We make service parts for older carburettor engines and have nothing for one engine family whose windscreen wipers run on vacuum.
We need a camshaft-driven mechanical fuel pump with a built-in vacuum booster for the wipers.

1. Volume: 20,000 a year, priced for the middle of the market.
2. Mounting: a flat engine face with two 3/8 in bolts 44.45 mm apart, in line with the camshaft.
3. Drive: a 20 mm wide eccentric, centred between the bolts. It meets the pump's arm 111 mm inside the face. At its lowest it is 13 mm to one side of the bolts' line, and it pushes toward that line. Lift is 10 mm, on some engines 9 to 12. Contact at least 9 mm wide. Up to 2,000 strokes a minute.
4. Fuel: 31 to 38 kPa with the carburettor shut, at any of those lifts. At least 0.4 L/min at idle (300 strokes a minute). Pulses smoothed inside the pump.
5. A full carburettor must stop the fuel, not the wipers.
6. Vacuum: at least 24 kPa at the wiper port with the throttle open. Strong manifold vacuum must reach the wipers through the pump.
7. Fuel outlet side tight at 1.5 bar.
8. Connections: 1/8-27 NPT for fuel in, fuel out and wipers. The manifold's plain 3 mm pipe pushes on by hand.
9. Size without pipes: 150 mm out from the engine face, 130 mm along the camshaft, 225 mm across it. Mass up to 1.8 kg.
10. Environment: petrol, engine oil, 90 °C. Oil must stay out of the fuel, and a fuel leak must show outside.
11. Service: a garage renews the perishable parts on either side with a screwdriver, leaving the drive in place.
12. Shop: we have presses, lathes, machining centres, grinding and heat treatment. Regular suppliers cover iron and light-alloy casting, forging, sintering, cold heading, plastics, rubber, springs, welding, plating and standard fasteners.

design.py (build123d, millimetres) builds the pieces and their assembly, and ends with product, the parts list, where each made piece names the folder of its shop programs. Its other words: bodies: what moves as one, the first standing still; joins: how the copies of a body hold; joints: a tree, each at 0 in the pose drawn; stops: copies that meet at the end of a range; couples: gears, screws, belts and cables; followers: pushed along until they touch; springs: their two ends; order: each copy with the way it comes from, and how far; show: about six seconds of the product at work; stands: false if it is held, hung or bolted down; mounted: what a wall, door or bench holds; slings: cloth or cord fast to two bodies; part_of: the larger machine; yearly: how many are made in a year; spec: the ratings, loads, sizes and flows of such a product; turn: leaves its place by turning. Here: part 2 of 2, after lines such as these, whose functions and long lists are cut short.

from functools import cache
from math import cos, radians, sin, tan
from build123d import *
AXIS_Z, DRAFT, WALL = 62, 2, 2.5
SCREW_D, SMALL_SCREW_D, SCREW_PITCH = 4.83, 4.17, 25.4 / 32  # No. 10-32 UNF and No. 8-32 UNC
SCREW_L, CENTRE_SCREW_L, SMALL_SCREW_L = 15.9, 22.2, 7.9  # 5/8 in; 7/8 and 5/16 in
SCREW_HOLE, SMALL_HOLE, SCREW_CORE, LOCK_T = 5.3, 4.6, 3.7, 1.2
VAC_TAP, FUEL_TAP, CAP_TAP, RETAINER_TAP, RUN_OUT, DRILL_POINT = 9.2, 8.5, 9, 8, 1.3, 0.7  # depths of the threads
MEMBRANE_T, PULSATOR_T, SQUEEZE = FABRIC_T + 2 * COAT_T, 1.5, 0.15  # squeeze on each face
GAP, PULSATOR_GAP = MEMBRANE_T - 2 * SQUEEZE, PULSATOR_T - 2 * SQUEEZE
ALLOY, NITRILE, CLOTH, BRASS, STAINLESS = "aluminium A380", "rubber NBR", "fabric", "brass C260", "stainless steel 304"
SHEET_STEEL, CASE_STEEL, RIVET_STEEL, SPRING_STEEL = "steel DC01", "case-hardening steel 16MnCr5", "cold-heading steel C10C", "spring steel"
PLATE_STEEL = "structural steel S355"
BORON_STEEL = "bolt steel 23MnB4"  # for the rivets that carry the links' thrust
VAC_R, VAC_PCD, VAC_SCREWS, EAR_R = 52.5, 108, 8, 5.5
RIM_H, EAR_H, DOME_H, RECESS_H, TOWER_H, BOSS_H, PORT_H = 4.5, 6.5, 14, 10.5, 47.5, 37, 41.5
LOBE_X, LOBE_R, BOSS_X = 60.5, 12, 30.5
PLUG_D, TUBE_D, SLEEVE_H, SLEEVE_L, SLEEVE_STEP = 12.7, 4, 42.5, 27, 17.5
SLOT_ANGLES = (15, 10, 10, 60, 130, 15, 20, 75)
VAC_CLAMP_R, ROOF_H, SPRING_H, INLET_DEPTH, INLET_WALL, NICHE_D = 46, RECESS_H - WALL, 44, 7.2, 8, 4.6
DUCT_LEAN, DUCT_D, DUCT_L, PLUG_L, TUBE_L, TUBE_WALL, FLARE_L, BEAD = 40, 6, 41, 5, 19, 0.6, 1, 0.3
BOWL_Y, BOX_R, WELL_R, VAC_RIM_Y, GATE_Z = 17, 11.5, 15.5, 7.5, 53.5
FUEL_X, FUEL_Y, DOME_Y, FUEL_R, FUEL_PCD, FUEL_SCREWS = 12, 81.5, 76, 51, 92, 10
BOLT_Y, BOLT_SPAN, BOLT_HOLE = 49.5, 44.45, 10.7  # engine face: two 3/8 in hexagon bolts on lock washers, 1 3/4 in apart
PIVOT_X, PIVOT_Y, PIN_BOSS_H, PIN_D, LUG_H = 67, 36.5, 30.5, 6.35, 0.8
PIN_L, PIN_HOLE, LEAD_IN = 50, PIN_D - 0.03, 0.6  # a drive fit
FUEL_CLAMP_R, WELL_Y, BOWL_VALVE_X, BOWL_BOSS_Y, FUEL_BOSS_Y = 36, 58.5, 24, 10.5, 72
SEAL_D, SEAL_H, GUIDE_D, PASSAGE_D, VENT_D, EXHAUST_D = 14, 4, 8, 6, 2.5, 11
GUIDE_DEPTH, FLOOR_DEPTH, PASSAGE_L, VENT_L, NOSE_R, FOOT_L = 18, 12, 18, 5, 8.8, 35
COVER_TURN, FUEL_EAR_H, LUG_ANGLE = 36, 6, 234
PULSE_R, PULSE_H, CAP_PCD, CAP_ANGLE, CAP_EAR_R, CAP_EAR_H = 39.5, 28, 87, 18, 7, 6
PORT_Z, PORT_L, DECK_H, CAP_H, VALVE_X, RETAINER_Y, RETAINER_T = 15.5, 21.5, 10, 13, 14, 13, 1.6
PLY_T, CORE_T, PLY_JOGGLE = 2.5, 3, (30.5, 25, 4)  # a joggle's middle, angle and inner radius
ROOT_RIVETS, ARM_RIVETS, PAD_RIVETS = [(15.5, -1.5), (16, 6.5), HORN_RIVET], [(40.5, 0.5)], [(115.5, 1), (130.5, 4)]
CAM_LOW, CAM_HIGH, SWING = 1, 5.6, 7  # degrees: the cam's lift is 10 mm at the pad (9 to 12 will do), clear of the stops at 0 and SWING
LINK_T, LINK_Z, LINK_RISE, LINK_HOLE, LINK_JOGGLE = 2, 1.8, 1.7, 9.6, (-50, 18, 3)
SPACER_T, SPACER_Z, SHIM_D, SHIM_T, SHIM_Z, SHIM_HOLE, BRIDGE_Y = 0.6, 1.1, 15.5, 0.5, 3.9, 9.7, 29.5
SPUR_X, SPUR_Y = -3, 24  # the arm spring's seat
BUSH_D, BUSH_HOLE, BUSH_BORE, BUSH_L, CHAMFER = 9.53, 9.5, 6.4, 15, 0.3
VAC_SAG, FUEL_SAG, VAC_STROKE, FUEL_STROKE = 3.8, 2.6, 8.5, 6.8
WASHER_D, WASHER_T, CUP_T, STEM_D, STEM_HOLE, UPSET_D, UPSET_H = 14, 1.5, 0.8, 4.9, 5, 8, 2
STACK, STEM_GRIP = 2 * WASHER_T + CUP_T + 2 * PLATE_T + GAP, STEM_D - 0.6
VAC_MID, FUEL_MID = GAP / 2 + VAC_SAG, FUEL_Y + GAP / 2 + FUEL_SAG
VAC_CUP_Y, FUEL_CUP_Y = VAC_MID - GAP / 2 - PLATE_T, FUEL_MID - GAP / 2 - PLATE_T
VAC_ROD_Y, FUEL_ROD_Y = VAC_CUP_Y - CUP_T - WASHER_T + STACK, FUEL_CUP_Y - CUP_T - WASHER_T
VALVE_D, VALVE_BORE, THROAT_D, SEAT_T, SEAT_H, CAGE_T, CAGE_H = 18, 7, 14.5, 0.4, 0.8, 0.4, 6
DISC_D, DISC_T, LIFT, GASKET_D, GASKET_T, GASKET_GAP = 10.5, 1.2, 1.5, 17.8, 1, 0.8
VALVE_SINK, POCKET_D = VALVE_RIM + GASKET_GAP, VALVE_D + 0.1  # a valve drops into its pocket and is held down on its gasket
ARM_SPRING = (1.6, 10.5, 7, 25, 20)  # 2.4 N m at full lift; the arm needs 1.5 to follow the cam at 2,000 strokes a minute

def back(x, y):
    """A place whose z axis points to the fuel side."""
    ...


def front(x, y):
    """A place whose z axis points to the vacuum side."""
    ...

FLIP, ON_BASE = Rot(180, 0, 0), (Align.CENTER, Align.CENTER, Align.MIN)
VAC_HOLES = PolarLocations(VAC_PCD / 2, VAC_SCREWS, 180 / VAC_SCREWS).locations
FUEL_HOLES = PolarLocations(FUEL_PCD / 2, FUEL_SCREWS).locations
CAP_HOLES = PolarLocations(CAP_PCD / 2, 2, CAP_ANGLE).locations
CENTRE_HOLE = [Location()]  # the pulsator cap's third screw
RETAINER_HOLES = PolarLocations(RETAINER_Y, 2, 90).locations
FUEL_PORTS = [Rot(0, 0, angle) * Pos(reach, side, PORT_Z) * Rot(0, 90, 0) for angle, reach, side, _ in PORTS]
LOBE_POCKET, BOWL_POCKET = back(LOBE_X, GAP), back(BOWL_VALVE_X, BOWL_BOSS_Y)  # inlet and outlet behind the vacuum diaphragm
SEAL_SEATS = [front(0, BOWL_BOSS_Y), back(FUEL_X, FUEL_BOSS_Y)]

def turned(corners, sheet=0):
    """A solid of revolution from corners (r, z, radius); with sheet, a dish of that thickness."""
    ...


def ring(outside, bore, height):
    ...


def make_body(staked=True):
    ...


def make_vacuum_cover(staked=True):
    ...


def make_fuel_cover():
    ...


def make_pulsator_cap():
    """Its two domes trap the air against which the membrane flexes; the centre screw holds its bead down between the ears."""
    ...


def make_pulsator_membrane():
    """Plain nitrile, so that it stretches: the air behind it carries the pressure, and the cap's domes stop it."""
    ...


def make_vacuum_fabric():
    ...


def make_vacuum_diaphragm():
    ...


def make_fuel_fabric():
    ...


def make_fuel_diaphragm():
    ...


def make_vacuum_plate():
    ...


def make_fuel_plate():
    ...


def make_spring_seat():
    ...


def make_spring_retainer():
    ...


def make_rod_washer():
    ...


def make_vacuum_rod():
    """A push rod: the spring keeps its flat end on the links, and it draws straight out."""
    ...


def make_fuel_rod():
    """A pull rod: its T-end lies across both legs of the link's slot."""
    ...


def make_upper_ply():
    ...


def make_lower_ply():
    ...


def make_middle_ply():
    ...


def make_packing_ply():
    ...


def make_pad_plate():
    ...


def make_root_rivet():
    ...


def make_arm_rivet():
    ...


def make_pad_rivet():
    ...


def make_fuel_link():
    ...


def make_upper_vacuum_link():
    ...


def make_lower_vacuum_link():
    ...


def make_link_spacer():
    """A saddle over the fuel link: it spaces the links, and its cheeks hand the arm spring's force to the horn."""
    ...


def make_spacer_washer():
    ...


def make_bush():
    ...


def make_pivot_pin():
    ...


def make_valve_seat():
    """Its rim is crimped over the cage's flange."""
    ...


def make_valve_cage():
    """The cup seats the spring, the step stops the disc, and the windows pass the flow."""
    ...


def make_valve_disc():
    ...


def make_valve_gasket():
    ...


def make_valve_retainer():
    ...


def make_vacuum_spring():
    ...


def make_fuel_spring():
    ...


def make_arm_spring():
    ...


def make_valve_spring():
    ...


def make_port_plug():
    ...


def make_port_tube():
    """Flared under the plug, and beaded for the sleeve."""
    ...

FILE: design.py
def make_sleeve():
    """Rubber, with a bore a little narrower than the tube that it grips."""
    step, bore = SLEEVE_STEP, TUBE_D / 2 - 0.2
    return turned([(bore, 0), (3.4, 0, 0.5), (3.4, step - 2, 5), (3, step + 2, 5), (3, SLEEVE_L, 0.5),
                   (1.3, SLEEVE_L), (1.3, step + 2), (bore, step)])

def make_oil_seal():
    """Its back is z = 0, and its lip points toward the engine's oil; the steel case in it is left out."""
    r = SEAL_D / 2 + 0.1
    return turned([(4.3, 0), (r, 0, 0.3), (r, SEAL_H), (5.8, SEAL_H), (5.6, 1.5), (5, 1.5), (4.8, 3.5), (4.1, 3.5), (GUIDE_D / 2 - 0.3, 2.8)])


def make_screw(d, length):
    """Slotted fillister head, ASME B18.6.3."""
    r, side, top = 0.8 * d, 0.64 * d, 0.9 * d
    with BuildPart() as screw:
        with BuildSketch(Plane.XZ):
            with BuildLine():
                Polyline((0, top), (0, -length), (d / 2 - 0.6, -length), (d / 2, 0.6 - length), (d / 2, 0), (r, 0), (r, side))
                TangentArc((0, top), (r, side), tangent=(1, 0))
            make_face()
        revolve(axis=Axis.Z)
        with Locations((0, 0, top)):
            Box(2 * d, 0.28 * d, 0.8 * d, mode=Mode.SUBTRACT)
    return screw.part


def make_lock_washer():
    with BuildPart() as washer:
        add(ring(8.4, 5, LOCK_T))
        Box(5, 0.4, 5, align=(Align.MIN, Align.CENTER, Align.CENTER), mode=Mode.SUBTRACT)
    return washer.part


# Places in the product
PUMP = Pos(0, 0, AXIS_Z)
PIVOT = PUMP * Pos(PIVOT_X, PIVOT_Y)
VAC_COVER = PUMP * front(0, 0)
FUEL_COVER = PUMP * back(FUEL_X, FUEL_Y + GAP) * Rot(0, 0, COVER_TURN)
CAP = FUEL_COVER * Pos(0, 0, PULSE_H + PULSATOR_GAP)
PLY_Z = 1.5 * CORE_T
# Each valve's shoulder, and whether the flow runs into the pocket
SHOULDERS = {
    "fuel inlet": (FUEL_COVER * Pos(-VALVE_X, 0, DECK_H + VALVE_SINK), False),
    "fuel outlet": (FUEL_COVER * Pos(VALVE_X, 0, DECK_H + VALVE_SINK), True),
    "air inlet": (VAC_COVER * Pos(BOSS_X, 0, ROOF_H + INLET_DEPTH), False),
    "air outlet": (VAC_COVER * Pos(-BOSS_X, 0, ROOF_H + LUG_H + VALVE_SINK), True),
    "back inlet": (PUMP * LOBE_POCKET * Pos(0, 0, VALVE_SINK), True),  # the cover holds it down through the diaphragm
    "back outlet": (PUMP * BOWL_POCKET * Pos(0, 0, LUG_H + VALVE_SINK), True),
}
VALVES = [at * (Pos(0, 0, -VALVE_SINK) if inward else Pos(0, 0, -GASKET_GAP) * FLIP) for at, inward in SHOULDERS.values()]

if __name__ == "__main__":
    packing, shim, washer, seal = make_packing_ply(), make_spacer_washer(), make_rod_washer(), make_oil_seal()

    vacuum_plate, fuel_plate, root_rivet, pad_rivet = make_vacuum_plate(), make_fuel_plate(), make_root_rivet(), make_pad_rivet()
    seat, cage, disc, valve_spring, gasket = make_valve_seat(), make_valve_cage(), make_valve_disc(), make_valve_spring(), make_valve_gasket()
    cover_screw, small_screw = make_screw(SCREW_D, SCREW_L), make_screw(SMALL_SCREW_D, SMALL_SCREW_L)
    vacuum_screw, lock_washer = make_screw(SCREW_D, SCREW_L), make_lock_washer()
    locks = [FUEL_COVER * Pos(0, 0, FUEL_EAR_H) * at for at in FUEL_HOLES] + [CAP * Pos(0, 0, CAP_EAR_H) * at for at in CAP_HOLES]
    assembly = Compound(children=[
        PUMP * make_body(),  # Body-1
        VAC_COVER * make_vacuum_cover(),  # Vacuum cover-1
        FUEL_COVER * make_fuel_cover(),  # Fuel cover-1
        FUEL_COVER * Pos(0, 0, PULSE_H - SQUEEZE) * make_pulsator_membrane(),  # Pulsator membrane-1
        CAP * make_pulsator_cap(),  # Pulsator cap-1
        PIVOT * Pos(0, 0, PLY_Z) * make_upper_ply(),  # Upper ply-1
        PIVOT * Pos(0, 0, -PLY_Z - PLY_T) * make_lower_ply(),  # Lower ply-1
        PIVOT * Pos(0, 0, -CORE_T / 2) * make_middle_ply(),  # Middle ply-1
        *[PIVOT * Pos(0, 0, z) * packing for z in (-PLY_Z, CORE_T / 2)],  # Packing ply
        PIVOT * Pos(0, 0, CORE_T / 2 + PLY_T) * make_pad_plate(),  # Pad plate-1
        *[PIVOT * Pos(x, y, -PLY_Z - PLY_T) * root_rivet for x, y in ROOT_RIVETS],  # Root rivet
        PIVOT * Pos(*ARM_RIVETS[0], -CORE_T / 2 - PLY_T) * make_arm_rivet(),  # Arm rivet-1
        *[PIVOT * Pos(x, y, -CORE_T / 2 - PLY_T) * pad_rivet for x, y in PAD_RIVETS],  # Pad rivet
        PIVOT * Pos(0, 0, -LINK_T / 2) * make_fuel_link(),  # Fuel link-1
        PIVOT * Pos(0, 0, LINK_Z) * make_upper_vacuum_link(),  # Upper vacuum link-1
        PIVOT * Pos(0, 0, -LINK_Z - LINK_T) * make_lower_vacuum_link(),  # Lower vacuum link-1
        PIVOT * make_link_spacer(),  # Link spacer-1
        *[PIVOT * Pos(0, 0, z) * shim for z in (-SHIM_Z - SHIM_T, SHIM_Z)],  # Spacer washer
        PIVOT * Pos(0, 0, -BUSH_L / 2) * make_bush(),  # Bush-1
        PIVOT * Pos(0, 0, PIN_BOSS_H - LUG_H - PIN_L) * make_pivot_pin(),  # Pivot pin-1
        PIVOT * Pos(SPUR_X, SPUR_Y) * Rot(0, -90, 0) * make_arm_spring(),  # Arm spring-1
        *[PUMP * at * Pos(0, 0, -LUG_H) * FLIP * seal for at in SEAL_SEATS],  # Oil seal
        PUMP * back(0, -SQUEEZE) * make_vacuum_diaphragm(),  # Vacuum diaphragm-1
        PUMP * back(0, -SQUEEZE) * make_vacuum_fabric(),  # Vacuum fabric-1
        *[PUMP * side(0, VAC_MID) * Pos(0, 0, GAP / 2) * vacuum_plate for side in (back, front)],  # Vacuum plate
        PUMP * front(0, VAC_ROD_Y) * make_vacuum_rod(),  # Vacuum rod-1
        PUMP * front(0, VAC_CUP_Y) * make_spring_seat(),  # Spring seat-1
        PUMP * back(0, -SPRING_H) * make_vacuum_spring(),  # Vacuum spring-1
        PUMP * back(FUEL_X, FUEL_Y - SQUEEZE) * make_fuel_diaphragm(),  # Fuel diaphragm-1
        PUMP * back(FUEL_X, FUEL_Y - SQUEEZE) * make_fuel_fabric(),  # Fuel fabric-1
        *[PUMP * side(FUEL_X, FUEL_MID) * Pos(0, 0, GAP / 2) * fuel_plate for side in (front, back)],  # Fuel plate
        PUMP * back(FUEL_X, FUEL_ROD_Y) * make_fuel_rod(),  # Fuel rod-1
        PUMP * front(FUEL_X, FUEL_CUP_Y) * make_spring_retainer(),  # Spring retainer-1
        PUMP * back(FUEL_X, WELL_Y) * make_fuel_spring(),  # Fuel spring-1
        *[PUMP * at * Pos(0, 0, z) * washer for at in (front(0, VAC_ROD_Y), back(FUEL_X, FUEL_ROD_Y)) for z in (0, STACK - WASHER_T)],  # Rod washer
        *[at * seat for at in VALVES],  # Valve seat
        *[at * cage for at in VALVES],  # Valve cage
        *[at * Pos(0, 0, SEAT_H) * disc for at in VALVES],  # Valve disc
        *[at * Pos(0, 0, SEAT_H + DISC_T) * valve_spring for at in VALVES],  # Valve spring
        *[at * Pos(0, 0, -(GASKET_GAP + GASKET_T) / 2) * gasket for at, _ in SHOULDERS.values()],  # Valve gasket
        FUEL_COVER * Pos(0, 0, DECK_H - RETAINER_T) * make_valve_retainer(),  # Valve retainer-1
        VAC_COVER * Pos(-BOSS_X, 0, BOSS_H - PLUG_L) * make_port_plug(),  # Port plug-1
        VAC_COVER * Pos(-BOSS_X, 0, BOSS_H - PLUG_L) * make_port_tube(),  # Port tube-1
        VAC_COVER * Pos(-BOSS_X, 0, SLEEVE_H) * make_sleeve(),  # Sleeve-1
        *[at * lock_washer for at in [*locks, CAP * Pos(0, 0, CAP_H)]],  # Lock washer
        *[at * Pos(0, 0, LOCK_T) * cover_screw for at in locks],  # Cover screw
        CAP * Pos(0, 0, CAP_H + LOCK_T) * make_screw(SCREW_D, CENTRE_SCREW_L),  # Centre screw-1
        *[VAC_COVER * Pos(at.position) * Pos(0, 0, EAR_H) * Rot(0, 0, turn) * vacuum_screw for at, turn in zip(VAC_HOLES, SLOT_ANGLES)],  # Vacuum screw
        *[FUEL_COVER * Pos(0, 0, DECK_H - RETAINER_T) * hole * FLIP * small_screw for hole in RETAINER_HOLES],  # Retainer screw
    ])


def point(place, x=0, y=0, z=0):
    return [round(v, 3) for v in (place * Pos(x, y, z)).position]


def way(place):
    return [round(v, 3) for v in place.z_axis.direction]


def made(names, material, finish, **words):
    return {name: {"folder": name.lower().replace(" ", "_"), "material": material, "finish": finish, **words} for name in names.split(", ")}


def tapped(face, holes, d, depth):
    return [{"male": False, "d": d, "pitch": SCREW_PITCH, "from": point(face * at), "to": point(face * at, z=-depth)} for at in holes]


def screw(name, d, length):
    return {"bought": f"slotted fillister head screw {name}", "material": "steel", "finish": "zinc steel",
            "threads": [{"male": True, "d": d, "pitch": SCREW_PITCH, "from": [0, 0, 0], "to": [0, 0, -length]}]}


def copies(name, first, last):
    return [f"{name}-{n}" for n in range(first, last + 1)]


def put(side, *steps, travel=60):
    return [{"put": [step] if isinstance(step, str) else step, "from": side, "travel": travel} for step in steps]


def group(name, first, *steps):
    return {"group": name, "steps": [{"put": [first]}, *steps]}


def joint(name, kind, at, axis, end, **words):
    return {"name": name, "type": kind, "on": "frame", "moves": name, "at": at, "axis": axis, "range": [0, end], **words}


def fitted(*numbers):
    return [name for n in numbers for name in (f"Valve gasket-{n}", f"@valve {n}")]


def flow(medium, bar, inlet, outlet, chamber):
    valves = [f"{chamber} inlet", f"{chamber} outlet"]
    return {"of": medium, "bar": bar, "in": inlet, "out": outlet, "open": dict.fromkeys(valves, LIFT), "shut": dict.fromkeys(valves, 0)}


def stroke(angle, *opened):
    return [{"move": {name: LIFT * (name in opened) for name in SHOULDERS}, "seconds": 0.1}, {"move": {"arm": angle}, "seconds": 0.65}]


UP, DOWN, ENGINE, INNER, VAC_SIDE, FUEL_SIDE = [0, 0, 1], [0, 0, -1], [1, 0, 0], [-1, 0, 0], [0, -1, 0], [0, 1, 0]
LEVERS = {"fuel link": ["Fuel link-1", "Middle ply-1"], "upper link": ["Upper vacuum link-1", "Packing ply-2"],
          "lower link": ["Lower vacuum link-1", "Packing ply-1"], "spacer": ["Link spacer-1", "Middle ply-1"]}
PLIES = ["Lower ply-1", "Packing ply-1", "Middle ply-1", "Packing ply-2", "Upper ply-1", "Pad plate-1"]
RIVETS = [*copies("Root rivet", 1, 3), "Arm rivet-1", *copies("Pad rivet", 1, 2)]
VAC_STACK = ["Vacuum rod-1", "Rod washer-1", "Vacuum plate-1", "@vacuum membrane", "Vacuum plate-2", "Spring seat-1", "Rod washer-2"]
FUEL_STACK = ["Fuel rod-1", "Rod washer-3", "Spring retainer-1", "Fuel plate-1", "@fuel membrane", "Fuel plate-2", "Rod washer-4"]
PLUNGERS = {name: [c for c in stack if "membrane" not in c] for name, stack in (("vacuum rod", VAC_STACK), ("fuel rod", FUEL_STACK))}
DISCS, WIPER_PORT = list(zip(range(1, 7), SHOULDERS, VALVES)), point(VAC_COVER, BOSS_X, 0, PORT_H - 3)

product = {
    "name": "Mechanical fuel pump with vacuum booster",
    "yearly": 20000,
    "part_of": "car engine", "stands": False, "mounted": ["Body-1"],
    "pieces": {
        **made("Body", ALLOY, "cast aluminium", set=True,
               threads=tapped(front(0, GAP), VAC_HOLES, SCREW_D, VAC_TAP) + tapped(back(FUEL_X, FUEL_Y), FUEL_HOLES, SCREW_D, FUEL_TAP)),
        **made("Vacuum cover", ALLOY, "cast aluminium", set=True),
        **made("Fuel cover", ALLOY, "cast aluminium", threads=tapped(Pos(0, 0, PULSE_H), CAP_HOLES + CENTRE_HOLE, SCREW_D, CAP_TAP)
               + tapped(Pos(0, 0, DECK_H) * FLIP, RETAINER_HOLES, SMALL_SCREW_D, RETAINER_TAP)),
        **made("Pulsator cap", ALLOY, "cast aluminium"),
        **made("Vacuum diaphragm, Fuel diaphragm, Pulsator membrane, Valve gasket, Sleeve", NITRILE, "black rubber"),
        **made("Vacuum fabric, Fuel fabric", CLOTH, "black fabric"),
        **made("Upper ply, Lower ply, Middle ply, Packing ply, Pad plate, Upper vacuum link, Lower vacuum link, Bush, Pivot pin",
               CASE_STEEL, "blackened steel"),
        **made("Fuel link", PLATE_STEEL, "blackened steel"),  # it bears the tight fold, and takes a case
        **made("Root rivet", BORON_STEEL, "blackened steel", set=True),
        **made("Arm rivet, Pad rivet", RIVET_STEEL, "blackened steel", set=True),
        **made("Vacuum rod, Fuel rod", RIVET_STEEL, "blackened steel", set=True),
        **made("Vacuum plate, Fuel plate, Valve retainer", PLATE_STEEL, "zinc steel"),
        **made("Spring seat, Spring retainer, Rod washer, Link spacer, Spacer washer", SHEET_STEEL, "zinc steel"),
        **made("Vacuum spring, Fuel spring, Arm spring", SPRING_STEEL, "blackened steel"),
        **made("Valve spring", STAINLESS, "stainless steel"),
        **made("Port tube", STAINLESS, "stainless steel", set=True),  # drawn quarter hard
        **made("Valve seat", BRASS, "brass", set=True),
        **made("Valve cage", BRASS, "brass"),
        **made("Valve disc", "bakelite", "brown plastic"),
        **made("Port plug", "aluminium 6061-T6", "aluminium"),
        "Oil seal": {"bought": "rod lip seal 8 x 14 x 4, NBR on a steel case", "material": NITRILE, "finish": "black rubber"},
        "Cover screw": screw("No. 10-32 x 5/8 in", SCREW_D, SCREW_L),
        "Centre screw": screw("No. 10-32 x 7/8 in", SCREW_D, CENTRE_SCREW_L),
        "Vacuum screw": screw("No. 10-32 x 5/8 in, with locking patch", SCREW_D, SCREW_L),
        "Retainer screw": screw("No. 8-32 x 5/16 in, with locking patch", SMALL_SCREW_D, SMALL_SCREW_L),
        "Lock washer": {"bought": "split lock washer No. 10", "material": SPRING_STEEL, "finish": "zinc steel"},
    },
    "bodies": {
        "frame": ["Body-1"],
        "arm": [*PLIES, *RIVETS, "Bush-1", *copies("Spacer washer", 1, 2)],  # the washers lie loose on the bush
        **{name: pair[:1] for name, pair in LEVERS.items()},
        **PLUNGERS,
        **{name: [f"Valve disc-{n}"] for n, name, _ in DISCS},
    },
    "joins": [
        *[[name, "Pad plate-1" if "Pad" in name else "Upper ply-1", "stake"] for name in RIVETS],  # each clamps all its plies
        ["Bush-1", "Upper ply-1", "press"], ["Bush-1", "Lower ply-1", "press"],
        ["Pivot pin-1", "Body-1", "press"], ["Body-1", "Pivot pin-1", "stake"],
        *[[stack[0], name, "stake"] for stack in PLUNGERS.values() for name in stack[1:]],  # one upset head clamps each stack
        *[[f"{side} diaphragm-1", f"{side} fabric-1", "overmould"] for side in ("Vacuum", "Fuel")],
        ["Oil seal-1", "Body-1", "press"], ["Oil seal-2", "Body-1", "press"],  # a screwdriver levers them out
        ["Port plug-1", "Vacuum cover-1", "press"], ["Vacuum cover-1", "Port plug-1", "stake"],
        ["Port tube-1", "Port plug-1", "press"], ["Port tube-1", "Port plug-1", "stake"],
        ["Sleeve-1", "Port tube-1", "press"],  # stretched over the tube's bead by hand
        *[[f"Valve seat-{n}", f"Valve cage-{n}", "crimp"] for n, _, _ in DISCS],
        ["Vacuum cover-1", "Valve seat-3", "stake"], ["Vacuum cover-1", "Valve seat-4", "stake"],
        ["Valve seat-5", "Body-1", "press"], ["Body-1", "Valve seat-6", "stake"],
    ],
    "joints": [
        *[joint(name, "hinge", point(PIVOT), UP, SWING) for name in ("arm", *LEVERS)],  # links and spacer turn on the arm's bush
        joint("vacuum rod", "slide", point(PUMP, 0, BOWL_Y), VAC_SIDE, VAC_STROKE),
        joint("fuel rod", "slide", point(PUMP, FUEL_X, WELL_Y), VAC_SIDE, FUEL_STROKE),
        *[joint(name, "slide", point(at), way(at), LIFT, holds_by="load") for _, name, at in DISCS],
    ],
    "stops": [
        *[{"joint": "arm", "at": 0, "between": [name, "Body-1"]} for name in PLIES[1:4]],
        {"joint": "vacuum rod", "at": VAC_STROKE, "between": ["Vacuum plate-2", "Vacuum cover-1"]},
        *[{"joint": name, "at": at, "between": [f"Valve disc-{n}", f"Valve {stop}-{n}"]}
          for n, name, _ in DISCS for at, stop in ((0, "seat"), (LIFT, "cage"))],
    ],
    "followers": [  # trapped fuel or manifold vacuum holds a rod at full stroke, and the arm then swings idle
        *[{"joint": name, "between": pair, "toward": -1} for name, pair in LEVERS.items()],
        {"joint": "vacuum rod", "between": ["Vacuum rod-1", "Upper vacuum link-1"], "toward": -1},
    ],
    # The link's fork stands in the rod's neck like one tooth in a rack
    "couples": [{"follows": "fuel rod", "drive": "fuel link", "ratio": radians(PIVOT_X - FUEL_X), "between": ["Fuel rod-1", "Fuel link-1"]}],
    # Rubber folds, clamped at rim and middle, that stay slack through the stroke
    "slings": [[f"{side} {layer}-1", "frame", f"{side.lower()} rod"] for side in ("Vacuum", "Fuel") for layer in ("diaphragm", "fabric")],
    "springs": [
        {"copy": "Vacuum spring-1", "from": ["frame", point(PUMP, 0, -SPRING_H)], "to": ["vacuum rod", point(PUMP, 0, VAC_CUP_Y - CUP_T)]},
        {"copy": "Fuel spring-1", "from": ["frame", point(PUMP, FUEL_X, WELL_Y)], "to": ["fuel rod", point(PUMP, FUEL_X, FUEL_CUP_Y - CUP_T)]},
        {"copy": "Arm spring-1", "from": ["frame", point(PIVOT, SPUR_X - ARM_SPRING[4], SPUR_Y)], "to": ["spacer", point(PIVOT, SPUR_X, SPUR_Y)]},
        *[{"copy": f"Valve spring-{n}", "from": ["frame", point(at, z=CAGE_H - CAGE_T)], "to": [name, point(at, z=SEAT_H + DISC_T)]}
          for n, name, at in DISCS],
    ],
    "order": [
        *[group(f"valve {n}", f"Valve seat-{n}", *put(way(at), f"Valve disc-{n}", f"Valve spring-{n}", f"Valve cage-{n}", travel=15))
          for n, _, at in DISCS],
        group("links", "Fuel link-1", *put(FUEL_SIDE, "Link spacer-1"), *put(UP, "Upper vacuum link-1", "Spacer washer-2"),
              *put(DOWN, "Lower vacuum link-1", "Spacer washer-1")),
        group("arm", PLIES[0], *put(UP, *PLIES[1:]), *put(DOWN, RIVETS)),  # then its cam face and both bush holes are ground in one holding
        group("linkage", "@arm", *put(INNER, "@links"), *put(UP, "Bush-1")),
        *[group(f"{side.lower()} membrane", f"{side} fabric-1", *put(FUEL_SIDE, f"{side} diaphragm-1")) for side in ("Vacuum", "Fuel")],
        group("vacuum diaphragm", VAC_STACK[0], *put(VAC_SIDE, *VAC_STACK[1:])),
        group("fuel diaphragm", FUEL_STACK[0], *put(FUEL_SIDE, *FUEL_STACK[1:])),
        group("fuel cover", "Fuel cover-1", *put(VAC_SIDE, *fitted(1, 2), "Valve retainer-1", copies("Retainer screw", 1, 2))),
        group("port", "Port plug-1", *put(VAC_SIDE, "Port tube-1")),
        group("vacuum cover", "Vacuum cover-1", *put(FUEL_SIDE, *fitted(3, 4)), *put(VAC_SIDE, "@port", "Sleeve-1")),
        {"put": ["Body-1"]},
        *put(VAC_SIDE, "Oil seal-1", *fitted(5, 6)),
        *put(FUEL_SIDE, "Oil seal-2"),
        *put(ENGINE, "Arm spring-1", "@linkage", travel=100),
        *put(UP, "Pivot pin-1", travel=90),
        *put(FUEL_SIDE, "Fuel spring-1"),
        {"put": ["@fuel diaphragm"], "turn": {"at": point(PUMP, FUEL_X), "axis": FUEL_SIDE, "angle": 90}, "from": FUEL_SIDE, "travel": 60},
        *put(FUEL_SIDE, "@fuel cover", copies("Lock washer", 1, 10), copies("Cover screw", 1, 10),
             "Pulsator membrane-1", "Pulsator cap-1", copies("Lock washer", 11, 13), [*copies("Cover screw", 11, 12), "Centre screw-1"]),
        *put(VAC_SIDE, "@vacuum diaphragm", "Vacuum spring-1", "@vacuum cover", copies("Vacuum screw", 1, VAC_SCREWS), travel=90),
    ],
    "show": 4 * [*stroke(CAM_HIGH, "fuel inlet", "air outlet", "back inlet"), *stroke(CAM_LOW, "fuel outlet", "air inlet", "back outlet")],
    "spec": {
        # The engine's eccentric drives the arm, and uses 4.4 and 5.4 mm of the rods' travel
        "work": [{"drive": "arm", "by": "motor", "out": name, "travel": travel} for name, travel in (("fuel rod", 6.7), ("vacuum rod", 8.2))],
        "loads": [{"in": "Fuel cover-1", "bar": 1.5}, {"joint": "arm", "newtons": 300}, {"on": "Vacuum rod-1", "newtons": 380, "way": FUEL_SIDE}],
        "mates": [["Vacuum cover-1", "1/8 NPT"], ["Fuel cover-1", "1/8 NPT"], ["Body-1", f"holes {BOLT_SPAN}"]],
        "flows": [  # the air's pressures are vacuums, and each pair of valves opens in turn
            flow("petrol", 0.38, point(FUEL_COVER * FUEL_PORTS[0], z=-3), point(FUEL_COVER * FUEL_PORTS[1], z=-3), "fuel"),
            flow("air", 0.7, WIPER_PORT, point(VAC_COVER, -BOSS_X, 0, SLEEVE_H + SLEEVE_L - 3), "air"),
            flow("air", 0.7, WIPER_PORT, point(PUMP * BOWL_POCKET, z=FLOOR_DEPTH), "back"),
        ],
    },
}
